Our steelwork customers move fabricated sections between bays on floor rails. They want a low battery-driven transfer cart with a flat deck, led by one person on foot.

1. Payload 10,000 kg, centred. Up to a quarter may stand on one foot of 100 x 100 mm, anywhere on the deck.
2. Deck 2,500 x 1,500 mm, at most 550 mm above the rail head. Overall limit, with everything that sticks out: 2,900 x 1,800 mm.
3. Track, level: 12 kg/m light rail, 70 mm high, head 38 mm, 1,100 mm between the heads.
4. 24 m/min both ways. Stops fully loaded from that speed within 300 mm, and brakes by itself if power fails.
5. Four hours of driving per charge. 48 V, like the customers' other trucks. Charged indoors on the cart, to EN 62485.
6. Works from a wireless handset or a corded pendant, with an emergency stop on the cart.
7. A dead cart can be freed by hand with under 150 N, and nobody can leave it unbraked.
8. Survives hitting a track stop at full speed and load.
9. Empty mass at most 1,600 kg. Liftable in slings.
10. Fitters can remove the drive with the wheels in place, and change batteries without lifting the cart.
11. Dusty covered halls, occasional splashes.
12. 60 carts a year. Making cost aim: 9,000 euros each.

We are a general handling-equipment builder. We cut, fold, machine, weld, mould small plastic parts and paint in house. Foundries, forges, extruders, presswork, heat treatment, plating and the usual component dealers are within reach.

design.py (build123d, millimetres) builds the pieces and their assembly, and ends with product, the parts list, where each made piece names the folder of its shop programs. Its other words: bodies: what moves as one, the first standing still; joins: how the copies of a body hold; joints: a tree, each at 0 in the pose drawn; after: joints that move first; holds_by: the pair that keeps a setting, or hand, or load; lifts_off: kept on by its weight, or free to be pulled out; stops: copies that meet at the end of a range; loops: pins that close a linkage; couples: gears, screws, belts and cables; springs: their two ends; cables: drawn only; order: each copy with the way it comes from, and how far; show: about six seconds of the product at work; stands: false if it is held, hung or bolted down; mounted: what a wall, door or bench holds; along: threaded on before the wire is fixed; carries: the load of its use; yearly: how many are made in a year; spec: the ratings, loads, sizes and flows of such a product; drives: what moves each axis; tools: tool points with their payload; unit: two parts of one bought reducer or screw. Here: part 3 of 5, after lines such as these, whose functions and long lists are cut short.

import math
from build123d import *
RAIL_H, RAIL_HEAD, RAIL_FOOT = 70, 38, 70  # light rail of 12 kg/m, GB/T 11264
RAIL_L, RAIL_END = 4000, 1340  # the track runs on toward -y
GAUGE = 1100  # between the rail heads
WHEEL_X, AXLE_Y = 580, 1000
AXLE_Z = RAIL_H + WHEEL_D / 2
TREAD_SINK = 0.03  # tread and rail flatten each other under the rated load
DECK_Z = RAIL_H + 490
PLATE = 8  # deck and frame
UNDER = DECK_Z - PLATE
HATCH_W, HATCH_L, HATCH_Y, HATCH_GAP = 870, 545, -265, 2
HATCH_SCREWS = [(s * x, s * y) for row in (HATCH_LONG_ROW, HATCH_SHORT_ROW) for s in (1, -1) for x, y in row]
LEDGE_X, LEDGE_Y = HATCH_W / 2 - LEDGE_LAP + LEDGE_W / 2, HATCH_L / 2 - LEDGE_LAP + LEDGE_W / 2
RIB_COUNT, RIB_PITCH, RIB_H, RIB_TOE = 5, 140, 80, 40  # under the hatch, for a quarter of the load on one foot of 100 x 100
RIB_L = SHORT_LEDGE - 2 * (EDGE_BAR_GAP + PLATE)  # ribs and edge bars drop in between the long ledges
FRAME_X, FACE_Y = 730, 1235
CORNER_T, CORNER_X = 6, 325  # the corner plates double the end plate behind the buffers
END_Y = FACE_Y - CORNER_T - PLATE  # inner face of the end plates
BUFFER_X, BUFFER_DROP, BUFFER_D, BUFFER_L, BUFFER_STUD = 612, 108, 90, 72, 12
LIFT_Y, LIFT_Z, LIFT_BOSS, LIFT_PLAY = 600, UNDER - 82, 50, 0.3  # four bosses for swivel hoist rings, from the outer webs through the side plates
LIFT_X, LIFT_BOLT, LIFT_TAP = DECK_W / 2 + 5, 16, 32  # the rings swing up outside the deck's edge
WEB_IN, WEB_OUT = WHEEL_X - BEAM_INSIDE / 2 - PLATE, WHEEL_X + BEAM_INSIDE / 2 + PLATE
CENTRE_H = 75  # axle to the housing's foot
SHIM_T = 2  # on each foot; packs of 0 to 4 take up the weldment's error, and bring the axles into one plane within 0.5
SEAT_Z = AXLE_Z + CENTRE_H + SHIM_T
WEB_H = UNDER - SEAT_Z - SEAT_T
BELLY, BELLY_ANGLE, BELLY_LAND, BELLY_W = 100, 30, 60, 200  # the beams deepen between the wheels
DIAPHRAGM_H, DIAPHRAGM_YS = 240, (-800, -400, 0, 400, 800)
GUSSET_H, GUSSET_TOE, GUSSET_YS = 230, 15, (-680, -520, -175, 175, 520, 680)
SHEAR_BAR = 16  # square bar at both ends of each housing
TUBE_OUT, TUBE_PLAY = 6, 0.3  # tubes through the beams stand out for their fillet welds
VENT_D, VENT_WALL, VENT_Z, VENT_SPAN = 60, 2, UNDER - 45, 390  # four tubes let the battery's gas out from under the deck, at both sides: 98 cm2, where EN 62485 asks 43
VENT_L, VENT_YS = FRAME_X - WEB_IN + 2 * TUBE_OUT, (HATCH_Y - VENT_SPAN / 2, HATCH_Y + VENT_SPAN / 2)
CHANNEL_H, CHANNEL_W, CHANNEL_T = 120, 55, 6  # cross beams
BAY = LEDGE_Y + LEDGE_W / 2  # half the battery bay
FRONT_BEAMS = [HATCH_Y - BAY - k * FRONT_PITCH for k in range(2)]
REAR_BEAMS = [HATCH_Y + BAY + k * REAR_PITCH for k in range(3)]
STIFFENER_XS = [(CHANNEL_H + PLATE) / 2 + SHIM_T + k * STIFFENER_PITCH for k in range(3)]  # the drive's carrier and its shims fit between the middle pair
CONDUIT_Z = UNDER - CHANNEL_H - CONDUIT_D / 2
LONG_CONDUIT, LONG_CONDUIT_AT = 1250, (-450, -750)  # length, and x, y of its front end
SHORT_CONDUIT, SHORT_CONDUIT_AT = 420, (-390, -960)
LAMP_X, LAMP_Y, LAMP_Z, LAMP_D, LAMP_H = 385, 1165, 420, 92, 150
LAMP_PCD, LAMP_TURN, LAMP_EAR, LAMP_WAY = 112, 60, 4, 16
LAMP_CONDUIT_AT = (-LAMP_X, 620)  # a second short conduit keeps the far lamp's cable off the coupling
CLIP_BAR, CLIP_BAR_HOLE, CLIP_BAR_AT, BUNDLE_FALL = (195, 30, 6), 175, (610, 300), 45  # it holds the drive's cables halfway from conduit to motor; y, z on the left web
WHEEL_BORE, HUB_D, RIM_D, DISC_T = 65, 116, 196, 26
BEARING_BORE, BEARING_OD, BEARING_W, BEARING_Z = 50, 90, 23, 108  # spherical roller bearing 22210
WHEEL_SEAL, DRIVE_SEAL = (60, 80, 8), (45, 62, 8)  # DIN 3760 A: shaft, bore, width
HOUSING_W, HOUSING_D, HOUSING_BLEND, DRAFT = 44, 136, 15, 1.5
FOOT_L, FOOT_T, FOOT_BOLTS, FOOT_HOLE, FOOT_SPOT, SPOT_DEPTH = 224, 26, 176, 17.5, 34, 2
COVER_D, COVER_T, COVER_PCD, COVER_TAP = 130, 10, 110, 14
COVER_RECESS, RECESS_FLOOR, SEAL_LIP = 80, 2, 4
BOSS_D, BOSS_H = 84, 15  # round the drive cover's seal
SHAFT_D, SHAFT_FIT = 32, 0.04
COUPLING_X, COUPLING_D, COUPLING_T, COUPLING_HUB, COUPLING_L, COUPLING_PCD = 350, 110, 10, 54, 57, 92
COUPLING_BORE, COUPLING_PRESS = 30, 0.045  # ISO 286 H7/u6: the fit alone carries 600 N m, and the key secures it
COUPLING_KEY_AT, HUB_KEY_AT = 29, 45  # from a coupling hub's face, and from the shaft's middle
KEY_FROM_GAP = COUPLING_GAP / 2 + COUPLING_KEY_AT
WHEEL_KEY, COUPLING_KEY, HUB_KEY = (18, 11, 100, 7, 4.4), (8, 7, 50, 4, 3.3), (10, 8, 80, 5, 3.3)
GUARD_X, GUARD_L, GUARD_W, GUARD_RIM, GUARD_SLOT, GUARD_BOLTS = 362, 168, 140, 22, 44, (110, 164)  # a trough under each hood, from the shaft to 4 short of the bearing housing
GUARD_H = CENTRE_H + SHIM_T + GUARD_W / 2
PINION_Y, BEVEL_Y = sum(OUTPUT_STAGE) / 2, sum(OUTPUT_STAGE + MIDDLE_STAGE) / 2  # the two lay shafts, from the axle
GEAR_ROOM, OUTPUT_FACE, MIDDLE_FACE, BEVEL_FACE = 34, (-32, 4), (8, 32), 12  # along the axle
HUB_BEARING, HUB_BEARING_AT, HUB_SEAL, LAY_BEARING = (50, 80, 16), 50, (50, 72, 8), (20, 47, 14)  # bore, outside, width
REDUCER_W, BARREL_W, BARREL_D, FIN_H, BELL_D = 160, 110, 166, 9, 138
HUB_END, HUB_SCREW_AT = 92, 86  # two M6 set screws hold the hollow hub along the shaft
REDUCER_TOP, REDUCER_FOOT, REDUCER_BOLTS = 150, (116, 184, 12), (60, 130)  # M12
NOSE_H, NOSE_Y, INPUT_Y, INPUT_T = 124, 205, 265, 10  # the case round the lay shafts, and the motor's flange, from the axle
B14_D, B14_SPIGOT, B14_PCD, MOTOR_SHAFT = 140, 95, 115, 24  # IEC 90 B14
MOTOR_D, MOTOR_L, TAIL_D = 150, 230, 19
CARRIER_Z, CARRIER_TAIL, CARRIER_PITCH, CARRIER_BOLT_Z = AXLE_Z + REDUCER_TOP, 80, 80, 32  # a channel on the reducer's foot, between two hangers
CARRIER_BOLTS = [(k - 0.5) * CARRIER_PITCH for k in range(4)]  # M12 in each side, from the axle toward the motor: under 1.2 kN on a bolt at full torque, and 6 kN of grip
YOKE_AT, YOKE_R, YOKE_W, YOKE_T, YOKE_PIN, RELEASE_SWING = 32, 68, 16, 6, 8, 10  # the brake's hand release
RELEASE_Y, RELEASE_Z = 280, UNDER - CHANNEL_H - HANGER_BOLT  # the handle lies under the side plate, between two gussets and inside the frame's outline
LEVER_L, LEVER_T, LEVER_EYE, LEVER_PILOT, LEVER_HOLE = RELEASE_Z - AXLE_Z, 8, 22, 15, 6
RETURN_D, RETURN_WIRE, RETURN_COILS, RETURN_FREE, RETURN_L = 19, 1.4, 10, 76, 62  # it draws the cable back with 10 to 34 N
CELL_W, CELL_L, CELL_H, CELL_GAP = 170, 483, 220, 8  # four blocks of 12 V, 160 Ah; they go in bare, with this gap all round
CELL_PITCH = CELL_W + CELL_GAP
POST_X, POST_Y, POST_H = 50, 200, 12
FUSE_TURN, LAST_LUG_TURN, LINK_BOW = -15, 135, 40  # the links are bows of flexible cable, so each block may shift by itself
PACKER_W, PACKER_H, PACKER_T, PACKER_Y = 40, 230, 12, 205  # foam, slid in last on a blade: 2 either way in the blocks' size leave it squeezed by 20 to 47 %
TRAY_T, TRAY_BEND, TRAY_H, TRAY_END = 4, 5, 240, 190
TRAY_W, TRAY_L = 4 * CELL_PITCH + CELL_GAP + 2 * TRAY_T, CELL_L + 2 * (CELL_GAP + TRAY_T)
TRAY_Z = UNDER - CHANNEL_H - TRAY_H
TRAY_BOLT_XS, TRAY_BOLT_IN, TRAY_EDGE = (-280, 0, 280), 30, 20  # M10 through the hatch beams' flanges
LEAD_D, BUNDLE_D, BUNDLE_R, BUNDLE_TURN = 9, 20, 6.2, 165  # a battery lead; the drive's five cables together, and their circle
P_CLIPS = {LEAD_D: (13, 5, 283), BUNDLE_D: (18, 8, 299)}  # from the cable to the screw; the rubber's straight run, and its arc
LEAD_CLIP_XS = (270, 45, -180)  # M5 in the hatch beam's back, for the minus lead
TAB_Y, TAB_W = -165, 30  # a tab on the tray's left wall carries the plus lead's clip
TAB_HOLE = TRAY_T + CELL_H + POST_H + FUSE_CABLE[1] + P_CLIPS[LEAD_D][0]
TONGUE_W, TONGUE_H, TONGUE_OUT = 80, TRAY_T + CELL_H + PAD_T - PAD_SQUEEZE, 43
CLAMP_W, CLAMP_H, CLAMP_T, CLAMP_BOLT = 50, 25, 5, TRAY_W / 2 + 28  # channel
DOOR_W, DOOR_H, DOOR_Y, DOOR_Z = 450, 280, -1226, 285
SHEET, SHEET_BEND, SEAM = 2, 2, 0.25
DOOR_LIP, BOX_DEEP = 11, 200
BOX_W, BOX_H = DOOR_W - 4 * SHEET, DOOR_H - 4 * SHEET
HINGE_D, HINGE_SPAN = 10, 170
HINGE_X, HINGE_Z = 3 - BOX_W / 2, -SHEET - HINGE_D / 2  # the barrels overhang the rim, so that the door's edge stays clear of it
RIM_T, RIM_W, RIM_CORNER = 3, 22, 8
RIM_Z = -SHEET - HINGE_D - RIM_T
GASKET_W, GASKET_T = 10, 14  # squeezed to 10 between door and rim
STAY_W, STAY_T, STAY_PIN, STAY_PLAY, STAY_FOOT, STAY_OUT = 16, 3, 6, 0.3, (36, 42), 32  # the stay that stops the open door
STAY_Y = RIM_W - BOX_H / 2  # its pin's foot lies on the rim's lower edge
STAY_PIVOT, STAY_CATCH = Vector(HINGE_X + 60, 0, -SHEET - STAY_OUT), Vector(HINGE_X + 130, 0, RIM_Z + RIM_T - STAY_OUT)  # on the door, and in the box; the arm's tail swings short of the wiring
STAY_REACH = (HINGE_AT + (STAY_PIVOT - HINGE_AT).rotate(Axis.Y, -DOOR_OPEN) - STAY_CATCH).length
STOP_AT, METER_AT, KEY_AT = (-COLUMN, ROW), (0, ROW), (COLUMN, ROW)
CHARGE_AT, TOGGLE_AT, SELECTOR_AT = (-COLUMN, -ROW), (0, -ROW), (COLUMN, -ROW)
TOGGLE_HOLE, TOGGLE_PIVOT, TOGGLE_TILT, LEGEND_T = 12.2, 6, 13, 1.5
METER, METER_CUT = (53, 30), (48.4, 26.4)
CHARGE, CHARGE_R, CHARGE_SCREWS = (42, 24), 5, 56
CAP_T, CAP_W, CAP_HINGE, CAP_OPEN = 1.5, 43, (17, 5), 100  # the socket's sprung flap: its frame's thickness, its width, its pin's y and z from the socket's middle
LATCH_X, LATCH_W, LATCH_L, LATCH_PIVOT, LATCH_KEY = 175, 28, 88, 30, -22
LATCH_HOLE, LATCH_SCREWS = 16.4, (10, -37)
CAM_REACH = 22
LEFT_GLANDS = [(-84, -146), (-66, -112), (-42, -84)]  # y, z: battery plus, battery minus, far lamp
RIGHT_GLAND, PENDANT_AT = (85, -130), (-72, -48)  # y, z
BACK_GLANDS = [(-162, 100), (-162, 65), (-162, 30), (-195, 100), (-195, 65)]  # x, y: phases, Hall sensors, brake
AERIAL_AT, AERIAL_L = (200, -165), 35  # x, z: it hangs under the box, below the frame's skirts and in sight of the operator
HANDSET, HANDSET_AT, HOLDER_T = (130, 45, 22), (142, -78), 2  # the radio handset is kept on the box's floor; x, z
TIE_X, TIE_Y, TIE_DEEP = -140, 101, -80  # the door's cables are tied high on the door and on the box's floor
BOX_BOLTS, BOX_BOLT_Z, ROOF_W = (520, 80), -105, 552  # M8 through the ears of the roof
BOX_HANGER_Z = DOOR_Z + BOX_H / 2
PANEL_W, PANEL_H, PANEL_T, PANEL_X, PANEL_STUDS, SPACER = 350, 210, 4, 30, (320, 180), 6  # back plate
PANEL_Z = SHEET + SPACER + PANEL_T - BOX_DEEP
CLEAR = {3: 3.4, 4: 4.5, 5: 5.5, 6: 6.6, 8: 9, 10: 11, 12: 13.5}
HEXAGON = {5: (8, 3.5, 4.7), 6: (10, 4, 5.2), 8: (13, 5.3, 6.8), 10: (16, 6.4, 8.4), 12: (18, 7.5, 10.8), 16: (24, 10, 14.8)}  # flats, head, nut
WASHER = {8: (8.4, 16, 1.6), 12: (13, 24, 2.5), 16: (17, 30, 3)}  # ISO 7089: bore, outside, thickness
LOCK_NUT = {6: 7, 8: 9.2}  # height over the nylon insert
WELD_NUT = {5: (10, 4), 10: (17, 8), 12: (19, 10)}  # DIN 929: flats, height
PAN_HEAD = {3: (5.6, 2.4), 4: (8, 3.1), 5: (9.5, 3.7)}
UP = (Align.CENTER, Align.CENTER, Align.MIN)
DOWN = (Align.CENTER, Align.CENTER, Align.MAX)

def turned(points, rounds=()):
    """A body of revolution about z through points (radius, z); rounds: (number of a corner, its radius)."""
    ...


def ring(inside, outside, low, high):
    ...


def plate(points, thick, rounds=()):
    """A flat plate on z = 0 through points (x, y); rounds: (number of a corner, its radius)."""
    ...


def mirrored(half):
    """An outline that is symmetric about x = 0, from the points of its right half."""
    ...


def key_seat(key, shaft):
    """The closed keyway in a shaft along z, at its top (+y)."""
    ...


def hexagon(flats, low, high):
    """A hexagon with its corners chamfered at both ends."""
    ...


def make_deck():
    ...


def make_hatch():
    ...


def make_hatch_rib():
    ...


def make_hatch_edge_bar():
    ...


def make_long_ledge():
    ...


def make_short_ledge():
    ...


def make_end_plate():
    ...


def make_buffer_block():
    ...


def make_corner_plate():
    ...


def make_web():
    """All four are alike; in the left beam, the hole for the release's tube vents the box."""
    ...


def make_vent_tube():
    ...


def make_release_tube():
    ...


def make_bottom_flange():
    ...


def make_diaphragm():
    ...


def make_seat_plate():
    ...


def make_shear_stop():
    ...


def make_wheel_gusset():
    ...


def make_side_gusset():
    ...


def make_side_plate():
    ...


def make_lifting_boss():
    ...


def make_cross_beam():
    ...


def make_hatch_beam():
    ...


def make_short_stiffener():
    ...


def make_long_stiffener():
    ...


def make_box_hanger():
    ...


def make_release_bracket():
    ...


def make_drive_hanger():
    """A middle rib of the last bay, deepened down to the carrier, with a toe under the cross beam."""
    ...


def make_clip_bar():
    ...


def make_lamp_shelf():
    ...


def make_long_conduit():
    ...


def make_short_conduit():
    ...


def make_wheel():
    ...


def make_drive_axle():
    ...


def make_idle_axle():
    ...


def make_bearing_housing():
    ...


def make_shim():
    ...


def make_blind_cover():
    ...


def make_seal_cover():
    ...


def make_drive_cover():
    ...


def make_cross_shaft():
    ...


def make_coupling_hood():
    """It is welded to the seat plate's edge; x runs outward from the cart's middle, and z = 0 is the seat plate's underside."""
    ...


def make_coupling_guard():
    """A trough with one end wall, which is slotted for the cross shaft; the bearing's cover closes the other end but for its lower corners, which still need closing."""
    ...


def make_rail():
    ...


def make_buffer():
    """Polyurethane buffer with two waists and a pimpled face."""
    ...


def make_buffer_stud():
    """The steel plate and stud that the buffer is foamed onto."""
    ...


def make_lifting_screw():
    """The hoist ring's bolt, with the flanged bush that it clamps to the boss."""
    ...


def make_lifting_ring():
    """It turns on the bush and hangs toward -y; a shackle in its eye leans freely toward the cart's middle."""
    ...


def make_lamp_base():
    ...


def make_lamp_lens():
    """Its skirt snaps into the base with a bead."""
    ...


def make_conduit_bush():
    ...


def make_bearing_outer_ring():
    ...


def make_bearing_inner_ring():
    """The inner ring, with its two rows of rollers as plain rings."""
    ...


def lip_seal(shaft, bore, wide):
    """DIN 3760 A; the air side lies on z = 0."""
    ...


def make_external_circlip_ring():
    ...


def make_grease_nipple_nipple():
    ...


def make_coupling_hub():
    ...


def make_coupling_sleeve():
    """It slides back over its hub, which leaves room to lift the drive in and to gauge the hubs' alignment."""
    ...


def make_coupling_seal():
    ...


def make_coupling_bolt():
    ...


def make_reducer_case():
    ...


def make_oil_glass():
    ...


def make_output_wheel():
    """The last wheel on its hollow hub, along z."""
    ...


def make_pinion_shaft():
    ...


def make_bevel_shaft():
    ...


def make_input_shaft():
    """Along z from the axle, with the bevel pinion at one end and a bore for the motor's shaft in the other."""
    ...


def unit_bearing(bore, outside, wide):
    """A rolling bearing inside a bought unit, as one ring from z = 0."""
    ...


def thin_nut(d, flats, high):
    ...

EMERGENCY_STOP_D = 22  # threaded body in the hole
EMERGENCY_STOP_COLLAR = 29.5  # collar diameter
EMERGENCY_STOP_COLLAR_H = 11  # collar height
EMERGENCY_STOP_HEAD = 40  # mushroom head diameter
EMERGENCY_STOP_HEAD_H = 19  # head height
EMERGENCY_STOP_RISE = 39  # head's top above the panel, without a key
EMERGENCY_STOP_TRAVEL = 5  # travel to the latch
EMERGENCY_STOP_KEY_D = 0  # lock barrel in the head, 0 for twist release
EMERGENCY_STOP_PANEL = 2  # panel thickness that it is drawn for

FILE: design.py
EMERGENCY_STOP_MAX_PANEL = 5  # thickest panel
EMERGENCY_STOP_NUT = 29  # fixing ring diameter
EMERGENCY_STOP_NUT_H = 6  # fixing ring height
EMERGENCY_STOP_DEEP = 47  # depth behind the panel's front, without solder tabs
EMERGENCY_STOP_BLOCK_W = 10  # width of one contact block
EMERGENCY_STOP_BLOCK_L = 38  # length of the contact blocks
EMERGENCY_STOP_BLOCKS = 2  # contact blocks side by side
EMERGENCY_STOP_SCREW = 5.5  # head of a terminal screw, turned from behind (0: solder tabs)
EMERGENCY_STOP_TERM_W = 0  # solder tab's width (0: screw terminals)
EMERGENCY_STOP_TERM_T = 0  # solder tab's thickness
EMERGENCY_STOP_TERM_L = 0  # solder tab's length


def make_emergency_stop_body():
    with BuildPart() as body:
        Cylinder(EMERGENCY_STOP_COLLAR / 2, EMERGENCY_STOP_COLLAR_H, align=(Align.CENTER, Align.CENTER, Align.MIN))
        fillet(body.edges().group_by(Axis.Z)[-1], 1.2)
        Cylinder(EMERGENCY_STOP_D / 2, EMERGENCY_STOP_MAX_PANEL + EMERGENCY_STOP_NUT_H + 2, rotation=(180, 0, 0), align=(Align.CENTER, Align.CENTER, Align.MIN))
        with Locations((0, 0, EMERGENCY_STOP_COLLAR_H)):
            Cylinder(0.41 * EMERGENCY_STOP_D + 0.15, 2 * EMERGENCY_STOP_TRAVEL + 2, mode=Mode.SUBTRACT)  # the head's stem slides here
    return body.part


def make_emergency_stop_head():
    with BuildPart() as head:
        with Locations((0, 0, EMERGENCY_STOP_RISE - EMERGENCY_STOP_HEAD_H / 2)):
            Cylinder(EMERGENCY_STOP_HEAD / 2, EMERGENCY_STOP_HEAD_H)
        fillet(head.edges().group_by(Axis.Z)[-1], 0.5 * EMERGENCY_STOP_HEAD_H)
        fillet(head.edges().group_by(Axis.Z)[0], 1.5)
        with Locations((0, 0, EMERGENCY_STOP_COLLAR_H - 0.8)):
            Cylinder(0.41 * EMERGENCY_STOP_D, EMERGENCY_STOP_RISE - EMERGENCY_STOP_COLLAR_H - 2, align=(Align.CENTER, Align.CENTER, Align.MIN))
        if EMERGENCY_STOP_KEY_D:
            with Locations((0, 0, EMERGENCY_STOP_RISE - 1)):
                Cylinder(EMERGENCY_STOP_KEY_D / 2, 5, align=(Align.CENTER, Align.CENTER, Align.MIN))
            with Locations((0, 0, EMERGENCY_STOP_RISE + 4)):
                Box(2, 0.55 * EMERGENCY_STOP_KEY_D, 6, mode=Mode.SUBTRACT)  # keyway
        else:
            with BuildSketch(Plane.XY.offset(EMERGENCY_STOP_RISE)):  # arrows that show the way to turn
                for a in (0, 120, 240):
                    SlotArc(CenterArc((0, 0), 0.19 * EMERGENCY_STOP_HEAD, a, 60), 0.035 * EMERGENCY_STOP_HEAD)
                    with Locations(Location((0.19 * EMERGENCY_STOP_HEAD * math.cos(math.radians(a)), 0.19 * EMERGENCY_STOP_HEAD * math.sin(math.radians(a)), 0), (0, 0, a + 30))):
                        RegularPolygon(0.07 * EMERGENCY_STOP_HEAD, 3)
            extrude(amount=-0.7, mode=Mode.SUBTRACT)
    return head.part


def make_emergency_stop_nut():
    with BuildPart() as nut:
        with Locations((0, 0, -EMERGENCY_STOP_PANEL - EMERGENCY_STOP_NUT_H / 2)):
            Cylinder(EMERGENCY_STOP_NUT / 2, EMERGENCY_STOP_NUT_H)
            with PolarLocations(EMERGENCY_STOP_NUT / 2, 12):
                Cylinder(0.05 * EMERGENCY_STOP_NUT, EMERGENCY_STOP_NUT_H, mode=Mode.SUBTRACT)
            Cylinder(EMERGENCY_STOP_D / 2, EMERGENCY_STOP_NUT_H, mode=Mode.SUBTRACT)
    return nut.part


def make_emergency_stop_contacts():
    top = -EMERGENCY_STOP_MAX_PANEL - EMERGENCY_STOP_NUT_H - 2
    with BuildPart() as contacts:
        with Locations((0, 0, top - 3)):
            Box(EMERGENCY_STOP_COLLAR, EMERGENCY_STOP_COLLAR, 6)  # coupling on the body's end
        fillet(contacts.edges().filter_by(Axis.Z), 2)
        with Locations((0, 0, (top - 6 - EMERGENCY_STOP_DEEP) / 2)):
            with GridLocations(EMERGENCY_STOP_BLOCK_W, 0, EMERGENCY_STOP_BLOCKS, 1):
                Box(EMERGENCY_STOP_BLOCK_W - 0.3, EMERGENCY_STOP_BLOCK_L, EMERGENCY_STOP_DEEP + top - 6)
        if EMERGENCY_STOP_SCREW:
            with GridLocations(EMERGENCY_STOP_BLOCK_W, EMERGENCY_STOP_BLOCK_L, EMERGENCY_STOP_BLOCKS, 2):
                with Locations((0, 0, 8 - EMERGENCY_STOP_DEEP)):
                    Box(4.5, 12, 4.5, mode=Mode.SUBTRACT)  # the wire goes in at the block's end
            with GridLocations(EMERGENCY_STOP_BLOCK_W, EMERGENCY_STOP_BLOCK_L - 10, EMERGENCY_STOP_BLOCKS, 2):
                with Locations((0, 0, -EMERGENCY_STOP_DEEP)):
                    Cylinder(EMERGENCY_STOP_SCREW / 2 + 0.5, 6, mode=Mode.SUBTRACT)
                with Locations((0, 0, 2.2 - EMERGENCY_STOP_DEEP)):
                    Cylinder(EMERGENCY_STOP_SCREW / 2, 2.4)  # terminal screw, sunk
                with Locations((0, 0, 1 - EMERGENCY_STOP_DEEP)):
                    Box(EMERGENCY_STOP_SCREW, 1, 1.6, mode=Mode.SUBTRACT)
        else:
            with Locations((0, 0, -EMERGENCY_STOP_DEEP - EMERGENCY_STOP_TERM_L / 2)):
                with GridLocations(EMERGENCY_STOP_BLOCK_W, EMERGENCY_STOP_BLOCK_L - 1.6 * EMERGENCY_STOP_TERM_W, EMERGENCY_STOP_BLOCKS, 2):
                    Box(EMERGENCY_STOP_TERM_W, EMERGENCY_STOP_TERM_T, EMERGENCY_STOP_TERM_L)
    return contacts.part


SELECTOR_SWITCH_REACH = 14  # handle's length from the axis to its pointer end
SELECTOR_SWITCH_BEZEL = 30  # bezel diameter
SELECTOR_SWITCH_RIM = 9  # bezel height above the panel
SELECTOR_SWITCH_FACE = 23  # diameter of the turning part in the bezel
SELECTOR_SWITCH_TALL = 25  # highest point above the panel
SELECTOR_SWITCH_DRAWN = 45
SELECTOR_SWITCH_PANEL = 2  # panel thickness that the nut is drawn for
SELECTOR_SWITCH_BLOCKS = 2  # contact blocks: one in the middle, or two left and right of it
SELECTOR_SWITCH_DEPTH = 45  # depth behind the panel's front, without wires


def make_selector_switch_head():
    with BuildPart() as head:
        with Locations((0, 0, SELECTOR_SWITCH_RIM / 2)):
            Cylinder(SELECTOR_SWITCH_BEZEL / 2, SELECTOR_SWITCH_RIM)
        chamfer(head.edges().group_by(Axis.Z)[-1], 1.5)
        with Locations((0, 0, -8)):
            Cylinder(11, 16)  # M22 barrel through the panel
        with Locations((0, 11.5, -0.4 * SELECTOR_SWITCH_PANEL)):
            Box(3, 2.4, 0.8 * SELECTOR_SWITCH_PANEL)  # lug that sits in the hole's notch
        with Locations((0, 0, SELECTOR_SWITCH_RIM / 2 + 1)):
            Cylinder(SELECTOR_SWITCH_FACE / 2 + 0.15, SELECTOR_SWITCH_RIM - 2, mode=Mode.SUBTRACT)  # pocket for the turning part
        with Locations((0, 0, -9)):
            Cylinder(8, 14, mode=Mode.SUBTRACT)
    return head.part


def make_selector_switch_nut():
    with BuildPart() as nut:
        with Locations((0, 0, -SELECTOR_SWITCH_PANEL - 2.5)):
            Cylinder(14.3, 5)
            Cylinder(11, 5, mode=Mode.SUBTRACT)
            with PolarLocations(14.6, 12):
                Cylinder(1.2, 5, mode=Mode.SUBTRACT)  # grips for the ring spanner
    return nut.part


def make_selector_switch_handle():
    with BuildPart() as handle:
        with Locations((0, 0, SELECTOR_SWITCH_RIM / 2 + 1.25)):
            Cylinder(SELECTOR_SWITCH_FACE / 2, SELECTOR_SWITCH_RIM - 1.5)
        with BuildSketch(Plane.XY.offset(SELECTOR_SWITCH_RIM + 0.3)):
            with Locations((0, (SELECTOR_SWITCH_REACH - 13) / 2)):
                RectangleRounded(8, SELECTOR_SWITCH_REACH + 13, 3.5)
        extrude(amount=SELECTOR_SWITCH_TALL - SELECTOR_SWITCH_RIM - 0.3, taper=3)
        fillet(handle.edges().group_by(Axis.Z)[-1], 0.8)
        with Locations((0, SELECTOR_SWITCH_REACH / 2 + 1, SELECTOR_SWITCH_TALL)):
            Box(1.6, SELECTOR_SWITCH_REACH - 5, 1, mode=Mode.SUBTRACT)  # white pointer line
    return handle.part.rotate(Axis.Z, SELECTOR_SWITCH_DRAWN)


def make_selector_switch_contacts():
    deep = SELECTOR_SWITCH_DEPTH - 20
    with BuildPart() as block:
        with Locations((0, 0, -16)):
            Box(30, 34, 8)  # carrier, clamped on the barrel
        with Locations((0, 0, -14)):
            Cylinder(11.05, 4, mode=Mode.SUBTRACT)
        with Locations((0, 0, -20 - deep / 2)):
            with GridLocations(20, 1, SELECTOR_SWITCH_BLOCKS, 1):  # three places, 10 apart; of two blocks the middle stays free
                Box(9.8, 40, deep)
        with Locations((0, 0, -SELECTOR_SWITCH_DEPTH)):
            with GridLocations(20, 30, SELECTOR_SWITCH_BLOCKS, 2):
                Cylinder(3.3, 8, mode=Mode.SUBTRACT)
        with Locations((0, 0, -SELECTOR_SWITCH_DEPTH + 3)):
            with GridLocations(20, 30, SELECTOR_SWITCH_BLOCKS, 2):
                Cylinder(2.9, 2)  # terminal screws
                with Locations((0, 0, -1)):
                    Box(5, 0.8, 1.2, mode=Mode.SUBTRACT)
        with Locations((0, 0, -SELECTOR_SWITCH_DEPTH + 8)):
            with GridLocations(20, 40, SELECTOR_SWITCH_BLOCKS, 2):
                Box(5, 8, 4, mode=Mode.SUBTRACT)  # wire entries
    return block.part


def make_key_cylinder():
    """It turns in the same head as the selector's handle; the key is drawn out."""
    face = SELECTOR_SWITCH_FACE / 2
    with BuildPart() as lock:
        add(turned([(0, 2), (face, 2), (face, 12), (9.5, 13), (9.5, 18), (8.5, 19), (0, 19)]))
        with Locations((0, 0, 19)):
            Box(2.2, 9, 8, align=DOWN, mode=Mode.SUBTRACT)
    return lock.part


def make_toggle_switch():
    with BuildPart() as toggle:
        with Locations((0, 0, -SHEET)):
            Box(17.5, 29, 20, align=DOWN)
            Cylinder(12 / 2, 12, align=UP)
        with Locations((0, 0, -SHEET - 20), (0, 9.5, -SHEET - 20)):
            Box(6.3, 0.8, 8, align=DOWN)
        with Locations((0, 0, TOGGLE_PIVOT)):
            Sphere(4.35, mode=Mode.SUBTRACT)
            Cylinder(4.35, 6, align=UP, mode=Mode.SUBTRACT)
    return toggle.part


def make_toggle_lever():
    with BuildPart() as lever:
        Sphere(4.3)
        add(turned([(0, 0), (2, 0), (3, 20), (0, 20)], [(2, 2.5)]))
    return lever.part


def make_battery_meter():
    wide, high = METER_CUT[0] - 0.4, METER_CUT[1] - 0.4
    with BuildPart() as meter:
        Box(*METER, 2.5, align=UP)
        with Locations((0, 0, 2.5)):
            Box(METER[0] - 9, METER[1] - 9, 0.5, align=DOWN, mode=Mode.SUBTRACT)  # window
        Box(wide, high, 22, align=DOWN)
        for turn in (0, 180):  # sprung barbs
            with Locations(Rot(0, 0, turn) * Pos(0, 5) * Rot(90, 0, 0)):
                add(plate([(wide / 2, -SHEET), (wide / 2, -10), (wide / 2 + 0.8, -SHEET)], 10))
            with Locations(Rot(0, 0, turn) * Pos(wide / 2 - 2, 0, -0.5)):
                Box(1.6, high, 17, align=DOWN, mode=Mode.SUBTRACT)
    return meter.part


def make_charge_socket():
    with BuildPart() as socket:
        with BuildSketch(Plane.XY.offset(-28)):
            RectangleRounded(*CHARGE, CHARGE_R)
        extrude(amount=32)
        with BuildSketch(Plane.XY.offset(-SHEET)):
            RectangleRounded(CHARGE_SCREWS + 12, CHARGE[1] + 6, CHARGE_R)
            with GridLocations(CHARGE_SCREWS, 0, 2, 1):
                Circle(3 / 2, mode=Mode.SUBTRACT)  # M3
        extrude(amount=-6)
        with Locations((0, 0, 4)):
            Box(CHARGE[0] - 8, CHARGE[1] - 8, 16, align=DOWN, mode=Mode.SUBTRACT)
        with Locations((0, 0, -12)):
            for x, d in ((-10, 4), (0, 2), (10, 4)):  # minus, pilot and plus: sleeves that lie 5 deep in insulating towers
                with Locations((x, 0)):
                    add(ring(d, d + 3, 0, 13))
    return socket.part


def make_charge_cap_frame():
    """It lies on the door under the socket's screws, and carries the flap's pin."""
    y, z = CAP_HINGE
    with BuildPart() as frame:
        with BuildSketch():
            RectangleRounded(CHARGE_SCREWS + 12, 2 * y + 6, CHARGE_R)
            RectangleRounded(CHARGE[0] + 0.6, CHARGE[1] + 0.6, CHARGE_R, mode=Mode.SUBTRACT)
            with GridLocations(CHARGE_SCREWS, 0, 2, 1):
                Circle(CLEAR[3] / 2, mode=Mode.SUBTRACT)
        extrude(amount=CAP_T)
        with Locations((0, y)), GridLocations(CAP_W + 5, 0, 2, 1):
            Box(4, 5, z + 2.5, align=UP)
        with Locations(Pos(0, y, z) * Rot(0, 90, 0)):
            Cylinder(1, CAP_W + 5)
    return frame.part


def make_charge_cap():
    """The flap, shut on the socket's rim."""
    y, z = CAP_HINGE
    with BuildPart() as cap:
        with Locations((0, y, 4)):
            Box(CAP_W, y + 14, 2, align=(Align.CENTER, Align.MAX, Align.MIN))
        with Locations((0, -14, 4)):
            Box(CAP_W, 2, 6, align=(Align.CENTER, Align.MIN, Align.MIN))  # finger lip
        with Locations(Pos(0, y, z) * Rot(0, 90, 0)):
            Cylinder(2.5, CAP_W)
            Cylinder(1.1, CAP_W, mode=Mode.SUBTRACT)
    return cap.part


def make_latch_body():
    with BuildPart() as body:
        with BuildSketch():
            SlotOverall(LATCH_L, LATCH_W, rotation=90)
        extrude(amount=7)
        chamfer(body.edges().group_by(Axis.Z)[-1], 1.5)
        with Locations((0, LATCH_PIVOT), (0, LATCH_KEY)):
            Cylinder(8, -RIM_Z, align=DOWN)
        with Locations((0, LATCH_KEY, 7)):
            add(ring(10, 15, -1, 0), mode=Mode.SUBTRACT)
            Box(1.8, 7, 8, mode=Mode.SUBTRACT)  # keyhole
        with Locations((0, LATCH_PIVOT)):
            Hole(5.55)
        with Locations(*[(0, y) for y in LATCH_SCREWS]):
            Cylinder(4 / 2, 5.5, align=UP, mode=Mode.SUBTRACT)  # M4
    return body.part


def make_latch_handle():
    with BuildPart() as handle:
        add(turned([(0, RIM_Z), (5.5, RIM_Z), (5.5, 7), (11.5, 7), (11.5, 14), (0, 14)], [(4, 2.5)]))
        with BuildSketch(Plane.XY.offset(7.3)):
            with Locations((0, -20)):
                RectangleRounded(16, 42, 3)
        extrude(amount=4.5)
        with Locations((0, 0, RIM_Z)):
            Box(7.5, 7.5, 2.9, align=DOWN)  # square for the cam
        with Locations((0, 0, RIM_Z - 3)):
            Cylinder(5 / 2, 11, align=UP, mode=Mode.SUBTRACT)  # M5
    return handle.part


def make_latch_cam():
    """Its tongue is bent back along the leading edge, and so draws the door onto the gasket."""
    with BuildPart() as cam:
        with BuildSketch(Plane.XY.offset(RIM_Z)):
            RectangleRounded(17, 17, 3)
            Rectangle(7.5, 7.5, mode=Mode.SUBTRACT)
        extrude(amount=-3)
        with Locations(Plane.YZ.offset(5) * Pos(0, RIM_Z)):
            add(plate([(-8.5, 0), (-8.5, -3), (1, -3), (9, -7), (10.5, -4.5), (1.5, 0)], CAM_REACH - 5))
    return cam.part


def make_gasket():
    # The strip has its free thickness, and so reaches into door and rim
    wide, high = BOX_W - RIM_W, BOX_H - RIM_W
    with BuildPart() as gasket:
        with BuildSketch(Plane.XY.offset(RIM_Z + 0.1)):
            RectangleRounded(wide, high, 6 + GASKET_W)
            RectangleRounded(wide - 2 * GASKET_W, high - 2 * GASKET_W, 6, mode=Mode.SUBTRACT)
        extrude(amount=GASKET_T)
    return gasket.part


def stay_foot():
    """Its pin lies on z; the edge that is welded on lies at -y."""
    wide, long = STAY_FOOT
    return plate(mirrored([(wide / 2, -STAY_OUT), (wide / 2, long - STAY_OUT)]), STAY_T, [(1, 8), (2, 8)])


def make_stay_foot():
    """The arm hangs under it on a shouldered rivet."""
    grip = STAY_T + 2 * STAY_PLAY
    with BuildPart() as foot:
        add(stay_foot())
        Cylinder(STAY_PIN / 2, grip, align=DOWN)
        with Locations((0, 0, -grip)):
            Cylinder(5, 1.5, align=DOWN)
    return foot.part


def make_stay_arm():
    end = STAY_REACH - STAY_PLAY / 2
    with BuildPart() as arm:
        with BuildSketch():
            with Locations((end / 2, 0)):
                SlotCenterToCenter(end, STAY_W)
            Circle((STAY_PIN + STAY_PLAY) / 2, mode=Mode.SUBTRACT)
            with Locations(((end + 25) / 2, 0)):
                SlotCenterToCenter(end - 25, STAY_PIN + STAY_PLAY, mode=Mode.SUBTRACT)
        extrude(amount=STAY_T)
    return arm.part


def make_stay_pin():
    """The arm's slot drops over it as the door is hung."""
    with BuildPart() as foot:
        add(stay_foot())
        Cylinder(STAY_PIN / 2, STAY_T + 10, align=UP)
        chamfer(foot.edges().group_by(Axis.Z)[-1], 1)
    return foot.part


WELD_ON_HINGE_L = 50  # length
WELD_ON_HINGE_D = 10  # barrel diameter
WELD_ON_HINGE_PIN = 6  # pin diameter
WELD_ON_HINGE_LIFT = 18  # height that the door lifts to come off
WELD_ON_HINGE_RING = 1  # thickness of the brass ring between the halves
WELD_ON_HINGE_NIPPLE = 0  # 1 if the upper half has a grease nipple M6, else 0


def weld_on_hinge_helper(side):
    """Half a barrel with its rounded end; side -1 is the lower half."""
    long = (WELD_ON_HINGE_L - WELD_ON_HINGE_RING) / 2
    with BuildPart() as half:
        with Locations(Location((0, side * (WELD_ON_HINGE_L - long) / 2, WELD_ON_HINGE_D / 2), (90, 0, 0))):
            Cylinder(WELD_ON_HINGE_D / 2, long)
        fillet(half.edges().filter_by(GeomType.CIRCLE).sort_by(lambda e: side * e.center().Y)[-1], WELD_ON_HINGE_D * 0.36)
    return half.part


def make_weld_on_hinge_lower_half():
    with BuildPart() as half:
        add(weld_on_hinge_helper(-1))
        with Locations(Location((0, (WELD_ON_HINGE_LIFT - WELD_ON_HINGE_RING) / 2, WELD_ON_HINGE_D / 2), (90, 0, 0))):
            Cylinder(WELD_ON_HINGE_PIN / 2, WELD_ON_HINGE_LIFT + WELD_ON_HINGE_RING)
        chamfer(half.edges().filter_by(GeomType.CIRCLE).sort_by(Axis.Y)[-1], WELD_ON_HINGE_PIN * 0.15)
    return half.part


def make_weld_on_hinge_upper_half():
    with BuildPart() as half:
        add(weld_on_hinge_helper(1))
        with Locations(Location((0, WELD_ON_HINGE_LIFT / 2, WELD_ON_HINGE_D / 2), (90, 0, 0))):
            Cylinder(WELD_ON_HINGE_PIN / 2 + 0.1, WELD_ON_HINGE_LIFT + 2, mode=Mode.SUBTRACT)
        if WELD_ON_HINGE_NIPPLE:
            with Locations((0, WELD_ON_HINGE_L / 4, WELD_ON_HINGE_D - 0.5)):
                Cylinder(3.8, 3.5, align=(Align.CENTER, Align.CENTER, Align.MIN))
                Cylinder(2.2, 8, align=(Align.CENTER, Align.CENTER, Align.MIN))
                with Locations((0, 0, 7)):
                    Cylinder(3.2, 2.5, align=(Align.CENTER, Align.CENTER, Align.MIN))
                Cylinder(1, 20, mode=Mode.SUBTRACT)  # the grease's way to the pin
    return half.part


def make_weld_on_hinge_ring():
    with BuildPart() as ring:
        with Locations(Location((0, 0, WELD_ON_HINGE_D / 2), (90, 0, 0))):
            Cylinder(WELD_ON_HINGE_D / 2, WELD_ON_HINGE_RING - 0.04)
            Cylinder(WELD_ON_HINGE_PIN / 2 + 0.1, WELD_ON_HINGE_RING, mode=Mode.SUBTRACT)
    return ring.part


WELD_STUD_M = 6  # thread, major diameter
WELD_STUD_PITCH = 1  # thread pitch
WELD_STUD_L = 20  # length from the sheet, flange included
WELD_STUD_FLANGE = 7.5  # flange diameter
WELD_STUD_H = 1  # flange thickness, 0.7 to 1.4


def make_weld_stud_stud():
    up = (Align.CENTER, Align.CENTER, Align.MIN)
    with BuildPart() as stud:
        Cylinder(WELD_STUD_FLANGE / 2, WELD_STUD_H, align=up)
        chamfer(stud.edges().group_by(Axis.Z)[-1], 0.25 * WELD_STUD_H)
        Cylinder(WELD_STUD_M / 2 - 0.33 * WELD_STUD_PITCH, 2, align=up)  # plain neck, where the rolled thread runs out
        with Locations((0, 0, 2)):
            Cylinder(WELD_STUD_M / 2, WELD_STUD_L - 2, align=up)  # the thread, at its major diameter
        chamfer(stud.edges().group_by(Axis.Z)[-1], 0.6 * WELD_STUD_PITCH)
    return stud.part


# ======== Bought: fasteners
def shank(d, long):
    return turned([(0, 0), (0, -long), (0.42 * d, -long), (d / 2, 0.08 * d - long), (d / 2, 0)])


def bolt(d, long):
    with BuildPart() as part:
        add(hexagon(HEXAGON[d][0], 0, HEXAGON[d][1]))
        add(shank(d, long))
    return part.part


def lock_nut(d):
    flats, _, high = HEXAGON[d]
    with BuildPart() as part:
        add(thin_nut(d, flats, high))
        add(turned([(d / 2, high), (0.47 * flats, high), (0.47 * flats, LOCK_NUT[d]), (d / 2, LOCK_NUT[d])], [(2, 0.07 * flats)]))
    return part.part


def weld_nut(d):
    return thin_nut(d, *WELD_NUT[d])


def washer(size):
    bore, outside, thick = size
    return ring(bore, outside, 0, thick)


def socket_screw(d, long, head, key):
    """A screw with a head of that outline (radius, z) and a hexagon socket."""
    with BuildPart() as part:
        add(shank(d, long))
        if head:
            add(turned(head))
        with BuildSketch(Plane.XY.offset(max(z for _, z in head or [(0, 0)]))):
            RegularPolygon(key / 2, 6, major_radius=False)
        extrude(amount=-0.42 * d, mode=Mode.SUBTRACT)
    return part.part


def pan_screw(d, long):
    across, high = PAN_HEAD[d]
    with BuildPart() as part:
        add(shank(d, long))
        add(turned([(0, 0), (across / 2, 0), (across / 2, high), (0, high)], [(2, 0.55 * high)]))
        with Locations(Pos(0, 0, high), Pos(0, 0, high) * Rot(0, 0, 90)):
            Box(0.5 * across, 0.2 * d, high, mode=Mode.SUBTRACT)
    return part.part


# ======== Places
X, Y, Z = Vector(1, 0, 0), Vector(0, 1, 0), Vector(0, 0, 1)


def at(origin, z, x=None):
    """The place whose z axis, and x axis, point these ways."""
    return Location(Plane(origin, x_dir=x, z_dir=z))


def axial(x, y, way):
    """On an axle line: z along the axle to that side, y up."""
    return at((x, y, AXLE_Z), way * X, way * Y)


def rib(x, y, way):
    """A frame plate that hangs from the deck, centred on y, with its x axis to that side."""
    return at((x, y + way * PLATE / 2, UNDER), -way * Y, way * X)


def across(y):
    """A channel under the deck, open toward the nearer end."""
    way = math.copysign(1, y)
    return at((0, y, UNDER - CHANNEL_H / 2), way * Y, way * X)


def circle(d, count, z, start=45):
    return [Pos(0, 0, z) * Rot(0, 0, start + k * 360 / count) * Pos(d / 2, 0) for k in range(count)]


def grid(wide, long):
    return [Pos(i * wide / 2, j * long / 2) for i in (1, -1) for j in (1, -1)]


def up(z):
    return Pos(0, 0, z)


FLIP = Rot(0, 180, 0)
TURNS = [Rot(0, 0, 0), Rot(0, 0, 180)]
CORNERS = [(1, 1), (-1, 1), (1, -1), (-1, -1)]  # the two driven wheels, then the two idle ones
SETS = [axial(i * WHEEL_X, j * AXLE_Y, i) for i, j in CORNERS]
STATIONS = [wheel * side * up(BEARING_Z) for wheel in SETS for side in (up(0), FLIP)]  # each wheel's outer bearing, then its inner one
SEAL_COVERS = [station * FLIP * up(HOUSING_W / 2) for station in STATIONS]
END_COVERS = [station * up(HOUSING_W / 2) for station in STATIONS]
DRIVEN = (1, 3)  # the stations through which an axle leaves for the cross shaft
FEET = [station * at((s * FOOT_BOLTS / 2, CENTRE_H - FOOT_T, 0), -Y) for station in STATIONS for s in (1, -1)]
HALVES = [axial(side * COUPLING_X, AXLE_Y, side * way) for way in (1, -1) for side in (1, -1)]  # on the axles, then on the shaft
COUPLING_BOLTS = [half * spot for half in HALVES[:2] for spot in circle(COUPLING_PCD, 4, COUPLING_T)]
COUPLING_NUTS = [seat * up(-2 * COUPLING_T) * FLIP for seat in COUPLING_BOLTS]
SHAFTS = [axial(0, AXLE_Y, way) for way in (1, -1)]
HOODS = [at((0, AXLE_Y, SEAT_Z), Z, s * X) for s in (1, -1)]
GUARD_SEATS = [hood * Pos(GUARD_X, 0, -SHEET) * spot * FLIP for hood in HOODS for spot in grid(*GUARD_BOLTS)]

LAY_SHAFTS = [axial(0, AXLE_Y - y, 1) for y in (PINION_Y, BEVEL_Y)]
REDUCER = Pos(0, AXLE_Y, AXLE_Z)
INPUT = REDUCER * Rot(90, 0, 0)
MOTOR = INPUT * up(INPUT_Y) * FLIP
BRAKE = MOTOR * up(-MOTOR_L) * FLIP
YOKE = BRAKE * up(YOKE_AT)
LEVER_END = YOKE * Pos(0, LEVER_L, YOKE_W / 2)  # the return spring's seats
ABUTMENT = LEVER_END * up(RETURN_L)
HANDLE = at((WEB_OUT + TUBE_OUT, RELEASE_Y, RELEASE_Z), X, Y)
REDUCER_SEATS = [REDUCER * up(REDUCER_TOP + CHANNEL_T) * spot for spot in grid(*REDUCER_BOLTS)]
CARRIER_HOLES = [at((s * CHANNEL_H / 2, AXLE_Y - y, CARRIER_Z + CARRIER_BOLT_Z), s * X, Y) for s in (1, -1) for y in CARRIER_BOLTS]
CARRIER_SEATS = [hole * up(SHIM_T + PLATE) for hole in CARRIER_HOLES]
CARRIER_SHIMS = [at((s * CHANNEL_H / 2, AXLE_Y - sum(CARRIER_BOLTS) / len(CARRIER_BOLTS), CARRIER_Z + CARRIER_BOLT_Z), s * X, Y) for s in (1, -1)]
REAR_RIBS = [at((s * x - PLATE / 2, y, UNDER), X, Y) for y in REAR_BEAMS for x in STIFFENER_XS[::-1] for s in (1, -1)]  # the last two are the drive's hangers
MOTOR_BOLTS = [MOTOR * spot for spot in circle(B14_PCD, 4, INPUT_T)]
LIFTS = [turn * axial(LIFT_X, s * LIFT_Y, 1) * Pos(0, LIFT_Z - AXLE_Z) for turn in TURNS for s in (1, -1)]
BUFFERS = [turn * at((s * BUFFER_X, -FACE_Y, UNDER - BUFFER_DROP), -Y, X) for turn in TURNS for s in (1, -1)]
SHELVES = [turn * Pos(LAMP_X, -LAMP_Y, LAMP_Z) for turn in TURNS]
CONDUITS = [(at((*start, CONDUIT_Z), Y), long) for start, long in ((LONG_CONDUIT_AT, LONG_CONDUIT), (SHORT_CONDUIT_AT, SHORT_CONDUIT), (LAMP_CONDUIT_AT, SHORT_CONDUIT))]
TRAY = Pos(0, HATCH_Y, TRAY_Z)
TRAY_BOLTS = [TRAY * Pos(x, s * (BAY + TRAY_BOLT_IN), TRAY_H) for s in (-1, 1) for x in TRAY_BOLT_XS]
CLAMP_BOLTS = [TRAY * Pos(s * CLAMP_BOLT, 0, TONGUE_H) for s in (1, -1)]
TRAY_SEATS, CLAMP_SEATS = [spot * up(-TRAY_T) * FLIP for spot in TRAY_BOLTS], [spot * up(CLAMP_T) for spot in CLAMP_BOLTS]
CELL_XS = [(k - 1.5) * CELL_PITCH for k in range(4)]
PACKERS = [*[TRAY * Pos((k - 2) * CELL_PITCH, s * PACKER_Y, TRAY_T) for k in range(5) for s in (1, -1)],  # beside the blocks, then at their ends
           *[TRAY * Pos(x, s * (CELL_L + CELL_GAP) / 2, TRAY_T) * Rot(0, 0, 90) for x in CELL_XS for s in (1, -1)]]
POSTS = [TRAY * Pos(x + s * POST_X, -POST_Y, TRAY_T + CELL_H + POST_H) for x in CELL_XS for s in (-1, 1)]  # at the front, so that no lead crosses the clamp bar
POLES = [POSTS[0] * Rot(0, 0, FUSE_TURN), *POSTS[1:-1], POSTS[-1] * Rot(0, 0, LAST_LUG_TURN)]
CLIP_BAR_ROOT = at((-WEB_IN, *CLIP_BAR_AT), -Y, X)
LEAD_SCREWS = [TRAY * at((-TRAY_W / 2, TAB_Y, TAB_HOLE), -X, Z), *[across(FRONT_BEAMS[0]) * at((x, 0, 0), -Z, -Y) for x in LEAD_CLIP_XS]]  # the plus lead's clip, then the minus lead's
BUNDLE_SCREW = CLIP_BAR_ROOT * Pos(CLIP_BAR_HOLE, 0) * Rot(0, 0, 270 - BUNDLE_FALL)
LEAD_CLIPS, BUNDLE_CLIP = [screw * Pos(-P_CLIPS[LEAD_D][0], 0) for screw in LEAD_SCREWS], BUNDLE_SCREW * Pos(-P_CLIPS[BUNDLE_D][0], 0)
FACE = at((0, DOOR_Y, DOOR_Z), -Y, X)
PANEL = FACE * up(PANEL_Z)
STUDS = [FACE * Pos(PANEL_X, 0, SHEET - BOX_DEEP) * spot for spot in grid(*PANEL_STUDS)]
HINGES = [FACE * Pos(HINGE_X, s * HINGE_SPAN / 2, HINGE_Z - HINGE_D / 2) for s in (1, -1)]
GLANDS = [*[FACE * at((-BOX_W / 2, *spot), -X) for spot in LEFT_GLANDS], FACE * at((BOX_W / 2, *RIGHT_GLAND), X), *[FACE * at((*spot, -BOX_DEEP), -Z) for spot in BACK_GLANDS]]
PENDANT = FACE * at((-BOX_W / 2, *PENDANT_AT), -X)
AERIAL = FACE * at((AERIAL_AT[0], -BOX_H / 2, AERIAL_AT[1]), -Y)
FLOOR = SHEET - BOX_H / 2
TIES = [FACE * at((TIE_X, TIE_Y, -SHEET), -Z, X), FACE * at((TIE_X, FLOOR, TIE_DEEP), Y, X)]
HOLDER = FACE * at((HANDSET_AT[0], FLOOR, HANDSET_AT[1]), Y, X)
ROOF = Pos(0, DOOR_Y - BOX_BOLT_Z, BOX_HANGER_Z)
STOP, KEY, SELECTOR, TOGGLE = (FACE * Pos(*spot) for spot in (STOP_AT, KEY_AT, SELECTOR_AT, TOGGLE_AT))
LATCH = FACE * Pos(LATCH_X, LATCH_PIVOT)
CATCH = FACE * at(STAY_CATCH + STAY_Y * Y, Y, X)
STAY = FACE * at(STAY_PIVOT + (STAY_Y + STAY_T + STAY_PLAY) * Y, Y, STAY_CATCH - STAY_PIVOT)
STAY_BRACKET = FACE * at(STAY_PIVOT + (STAY_Y + 2 * (STAY_T + STAY_PLAY)) * Y, Y, X)


def copies(piece, places):
    return [place * piece for place in places]


if __name__ == "__main__":
    assembly = Compound(children=[
        *copies(make_rail(), [Pos(s * (GAUGE + RAIL_HEAD) / 2, RAIL_END, TREAD_SINK) for s in (1, -1)]),  # Rail
        up(UNDER) * make_deck(),  # Deck-1
        Pos(0, HATCH_Y, UNDER) * make_hatch(),  # Hatch-1
        *copies(make_hatch_rib(), [at(((k - (RIB_COUNT - 1) / 2) * RIB_PITCH - PLATE / 2, HATCH_Y, UNDER), X, Y) for k in range(RIB_COUNT)]),  # Hatch rib
        *copies(make_hatch_edge_bar(), [Pos(0, HATCH_Y, UNDER) * turn * Pos(0, (RIB_L + PLATE) / 2) for turn in TURNS]),  # Hatch edge bar
        *copies(socket_screw(8, 16, [(0, 0), (0, -4.96), (4, -4.96), (8.96, 0)], 5), [Pos(x, HATCH_Y + y, DECK_Z) for x, y in HATCH_SCREWS]),  # Hatch screw
        *copies(make_long_ledge(), [Pos(0, HATCH_Y, UNDER) * turn * Pos(0, LEDGE_Y) for turn in TURNS]),  # Long ledge
        *copies(make_short_ledge(), [Pos(0, HATCH_Y, UNDER) * turn * Pos(LEDGE_X, 0) for turn in TURNS]),  # Short ledge
        *copies(make_end_plate(), [turn * at((0, -END_Y, UNDER), -Y, X) for turn in TURNS]),  # End plate
        *copies(make_corner_plate(), [turn * side for turn in TURNS for side in (at((0, CORNER_T - FACE_Y, UNDER), -Y, X), at((0, -FACE_Y, UNDER), Y, -X))]),  # Corner plate
        *copies(make_web(), [at((s * x - PLATE / 2, 0, UNDER), X, Y) for x in (WEB_IN + PLATE / 2, WEB_OUT - PLATE / 2) for s in (1, -1)]),  # Web
        *copies(make_vent_tube(), [at((s * (WEB_IN - TUBE_OUT), y, VENT_Z), s * X) for s in (1, -1) for y in VENT_YS]),  # Vent tube
        HANDLE * make_release_tube(),  # Release tube-1
        *copies(make_diaphragm(), [rib(s * WHEEL_X, y, 1) for s in (1, -1) for y in DIAPHRAGM_YS]),  # Diaphragm
        *copies(make_buffer_block(), [turn * at((s * WHEEL_X, -END_Y, UNDER - BUFFER_DROP), -Y, s * X) for turn in TURNS for s in (1, -1)]),  # Buffer block
        *copies(make_bottom_flange(), [Pos(s * WHEEL_X, 0, UNDER - WEB_H - BELLY - PLATE) * Rot(0, 0, 90) for s in (1, -1)]),  # Bottom flange
        *copies(make_seat_plate(), [Pos(i * WHEEL_X, j * AXLE_Y, SEAT_Z) * TURNS[j < 0] for i, j in CORNERS]),  # Seat plate
        *copies(make_shear_stop(), [Pos(i * WHEEL_X + k * BEARING_Z, j * AXLE_Y + s * ((FOOT_L + SHEAR_BAR) / 2 + 2 * SEAM), SEAT_Z - SHEAR_BAR / 2) for i, j in CORNERS for k in (i, -i) for s in (1, -1)]),  # Shear stop
        *copies(make_wheel_gusset(), [rib(i * x, j * AXLE_Y, i * way) for x, way in ((WEB_IN, -1), (WEB_OUT, 1)) for i, j in CORNERS]),  # Wheel gusset
        *copies(make_side_gusset(), [rib(s * WEB_OUT, y, s) for s in (1, -1) for y in GUSSET_YS]),  # Side gusset
        *copies(make_side_plate(), [at((x, 0, UNDER), X, Y) for x in (FRAME_X - PLATE, -FRAME_X)]),  # Side plate
        *copies(make_lifting_boss(), LIFTS),  # Lifting boss
        *copies(make_lifting_screw(), LIFTS),  # Lifting screw
        *copies(make_lifting_ring(), LIFTS),  # Lifting ring
        *copies(make_hatch_beam(), [across(y) for y in (FRONT_BEAMS[0], REAR_BEAMS[0])]),  # Hatch beam
        *copies(make_cross_beam(), [across(y) for y in FRONT_BEAMS[1:] + REAR_BEAMS[1:]]),  # Cross beam
        *copies(make_short_stiffener(), [at((s * x + PLATE / 2, y, UNDER), -X, -Y) for y in FRONT_BEAMS for x in STIFFENER_XS for s in (1, -1)]),  # Short stiffener
        *copies(make_long_stiffener(), REAR_RIBS[:-2]),  # Long stiffener
        *copies(make_drive_hanger(), REAR_RIBS[-2:]),  # Drive hanger
        *copies(make_box_hanger(), [ROOF * turn * Pos(BOX_BOLTS[0] / 2, 0) * Rot(0, 0, -90) for turn in TURNS]),  # Box hanger
        ABUTMENT * up(PLATE) * FLIP * make_release_bracket(),  # Release bracket-1
        CLIP_BAR_ROOT * make_clip_bar(),  # Clip bar-1
        *copies(make_lamp_shelf(), SHELVES),  # Lamp shelf
        *copies(make_coupling_hood(), HOODS),  # Coupling hood
        CONDUITS[0][0] * make_long_conduit(),  # Long conduit-1
        *copies(make_short_conduit(), [start for start, _ in CONDUITS[1:]]),  # Short conduit
        *copies(make_conduit_bush(), [start * end for start, long in CONDUITS for end in (up(0), up(long) * FLIP)]),  # Conduit bush
        *copies(make_buffer(), BUFFERS),  # Buffer
        *copies(make_buffer_stud(), BUFFERS),  # Buffer stud
        *copies(make_lamp_base(), [shelf * Rot(180, 0, 0) for shelf in SHELVES]),  # Lamp base
        *copies(make_lamp_lens(), [shelf * Rot(180, 0, 0) for shelf in SHELVES]),  # Lamp lens
        *copies(pan_screw(5, 10), [shelf * spot * FLIP for shelf in SHELVES for spot in circle(LAMP_PCD, 3, -LAMP_EAR, LAMP_TURN)]),  # Lamp screw

        *copies(make_wheel(), SETS),  # Wheel
        *copies(make_drive_axle(), SETS[:2]),  # Drive axle
        *copies(make_idle_axle(), SETS[2:]),  # Idle axle
        *copies(key_seat(WHEEL_KEY, WHEEL_BORE), SETS),  # Wheel key
        *copies(make_bearing_housing(), STATIONS),  # Bearing housing
        *copies(make_bearing_outer_ring(), STATIONS),  # Bearing outer ring
        *copies(make_bearing_inner_ring(), STATIONS),  # Bearing inner ring
        *copies(make_external_circlip_ring(), [station * up(BEARING_W / 2) for station in STATIONS]),  # Circlip
        *copies(make_seal_cover(), SEAL_COVERS),  # Seal cover
        *copies(lip_seal(*WHEEL_SEAL), [lid * up(COVER_T - SEAL_LIP) * FLIP for lid in SEAL_COVERS]),  # Wheel seal
        *copies(make_blind_cover(), [lid for k, lid in enumerate(END_COVERS) if k not in DRIVEN]),  # Blind cover
        *copies(make_drive_cover(), [END_COVERS[k] for k in DRIVEN]),  # Drive cover
        *copies(lip_seal(*DRIVE_SEAL), [END_COVERS[k] * up(BOSS_H - SEAL_LIP) * FLIP for k in DRIVEN]),  # Drive seal
        *copies(bolt(8, 20), [lid * spot for lid in SEAL_COVERS + END_COVERS for spot in circle(COVER_PCD, 4, COVER_T)]),  # Cover bolt
        *copies(make_grease_nipple_nipple(), [station * at((0, SPOT_DEPTH - HOUSING_D / 2, 0), -Y) for station in STATIONS]),  # Grease nipple
        *copies(make_shim(), [station * at((0, CENTRE_H, 0), Y, X) for station in STATIONS]),  # Shim
        *copies(washer(WASHER[16]), FEET),  # Foot washer
        *copies(bolt(16, 50), [foot * up(WASHER[16][2]) for foot in FEET]),  # Foot bolt

        SHAFTS[0] * make_cross_shaft(),  # Cross shaft-1
        *copies(key_seat(HUB_KEY, SHAFT_D), [shaft * up(HUB_KEY_AT) for shaft in SHAFTS]),  # Hub key
        *copies(socket_screw(6, 8, None, 3), [SHAFTS[0] * at(((SHAFT_D - SHAFT_FIT) / 2 + 8, 0, s * HUB_SCREW_AT), X) for s in (1, -1)]),  # Set screw
        *copies(make_coupling_hub(), HALVES),  # Coupling hub
        *copies(make_coupling_sleeve(), HALVES),  # Coupling sleeve
        *copies(make_coupling_seal(), HALVES),  # Coupling seal
        *copies(key_seat(COUPLING_KEY, COUPLING_BORE), [half * up(KEY_FROM_GAP) for half in HALVES]),  # Coupling key
        *copies(make_coupling_bolt(), COUPLING_BOLTS),  # Coupling bolt
        *copies(lock_nut(8), COUPLING_NUTS),  # Coupling nut
        *copies(make_coupling_guard(), [hood * Pos(GUARD_X, 0, -GUARD_H) for hood in HOODS]),  # Coupling guard
        *copies(bolt(6, 12), GUARD_SEATS),  # Guard bolt
        REDUCER * make_reducer_case(),  # Reducer case-1
        REDUCER * at((14, BARREL_D / 2, 81), Y) * make_oil_glass(),  # Oil glass-1
        SHAFTS[0] * make_output_wheel(),  # Output wheel-1
        LAY_SHAFTS[0] * make_pinion_shaft(),  # Pinion shaft-1
        LAY_SHAFTS[1] * make_bevel_shaft(),  # Bevel shaft-1
        INPUT * make_input_shaft(),  # Input shaft-1
        *copies(unit_bearing(*HUB_BEARING), [shaft * up(HUB_BEARING_AT) for shaft in SHAFTS]),  # Hub bearing
        *copies(lip_seal(*HUB_SEAL), [shaft * up(REDUCER_W / 2 - 2) * FLIP for shaft in SHAFTS]),  # Hub seal
        *copies(unit_bearing(*LAY_BEARING), [shaft * side * up(GEAR_ROOM) for shaft in LAY_SHAFTS for side in (up(0), FLIP)]),  # Lay bearing
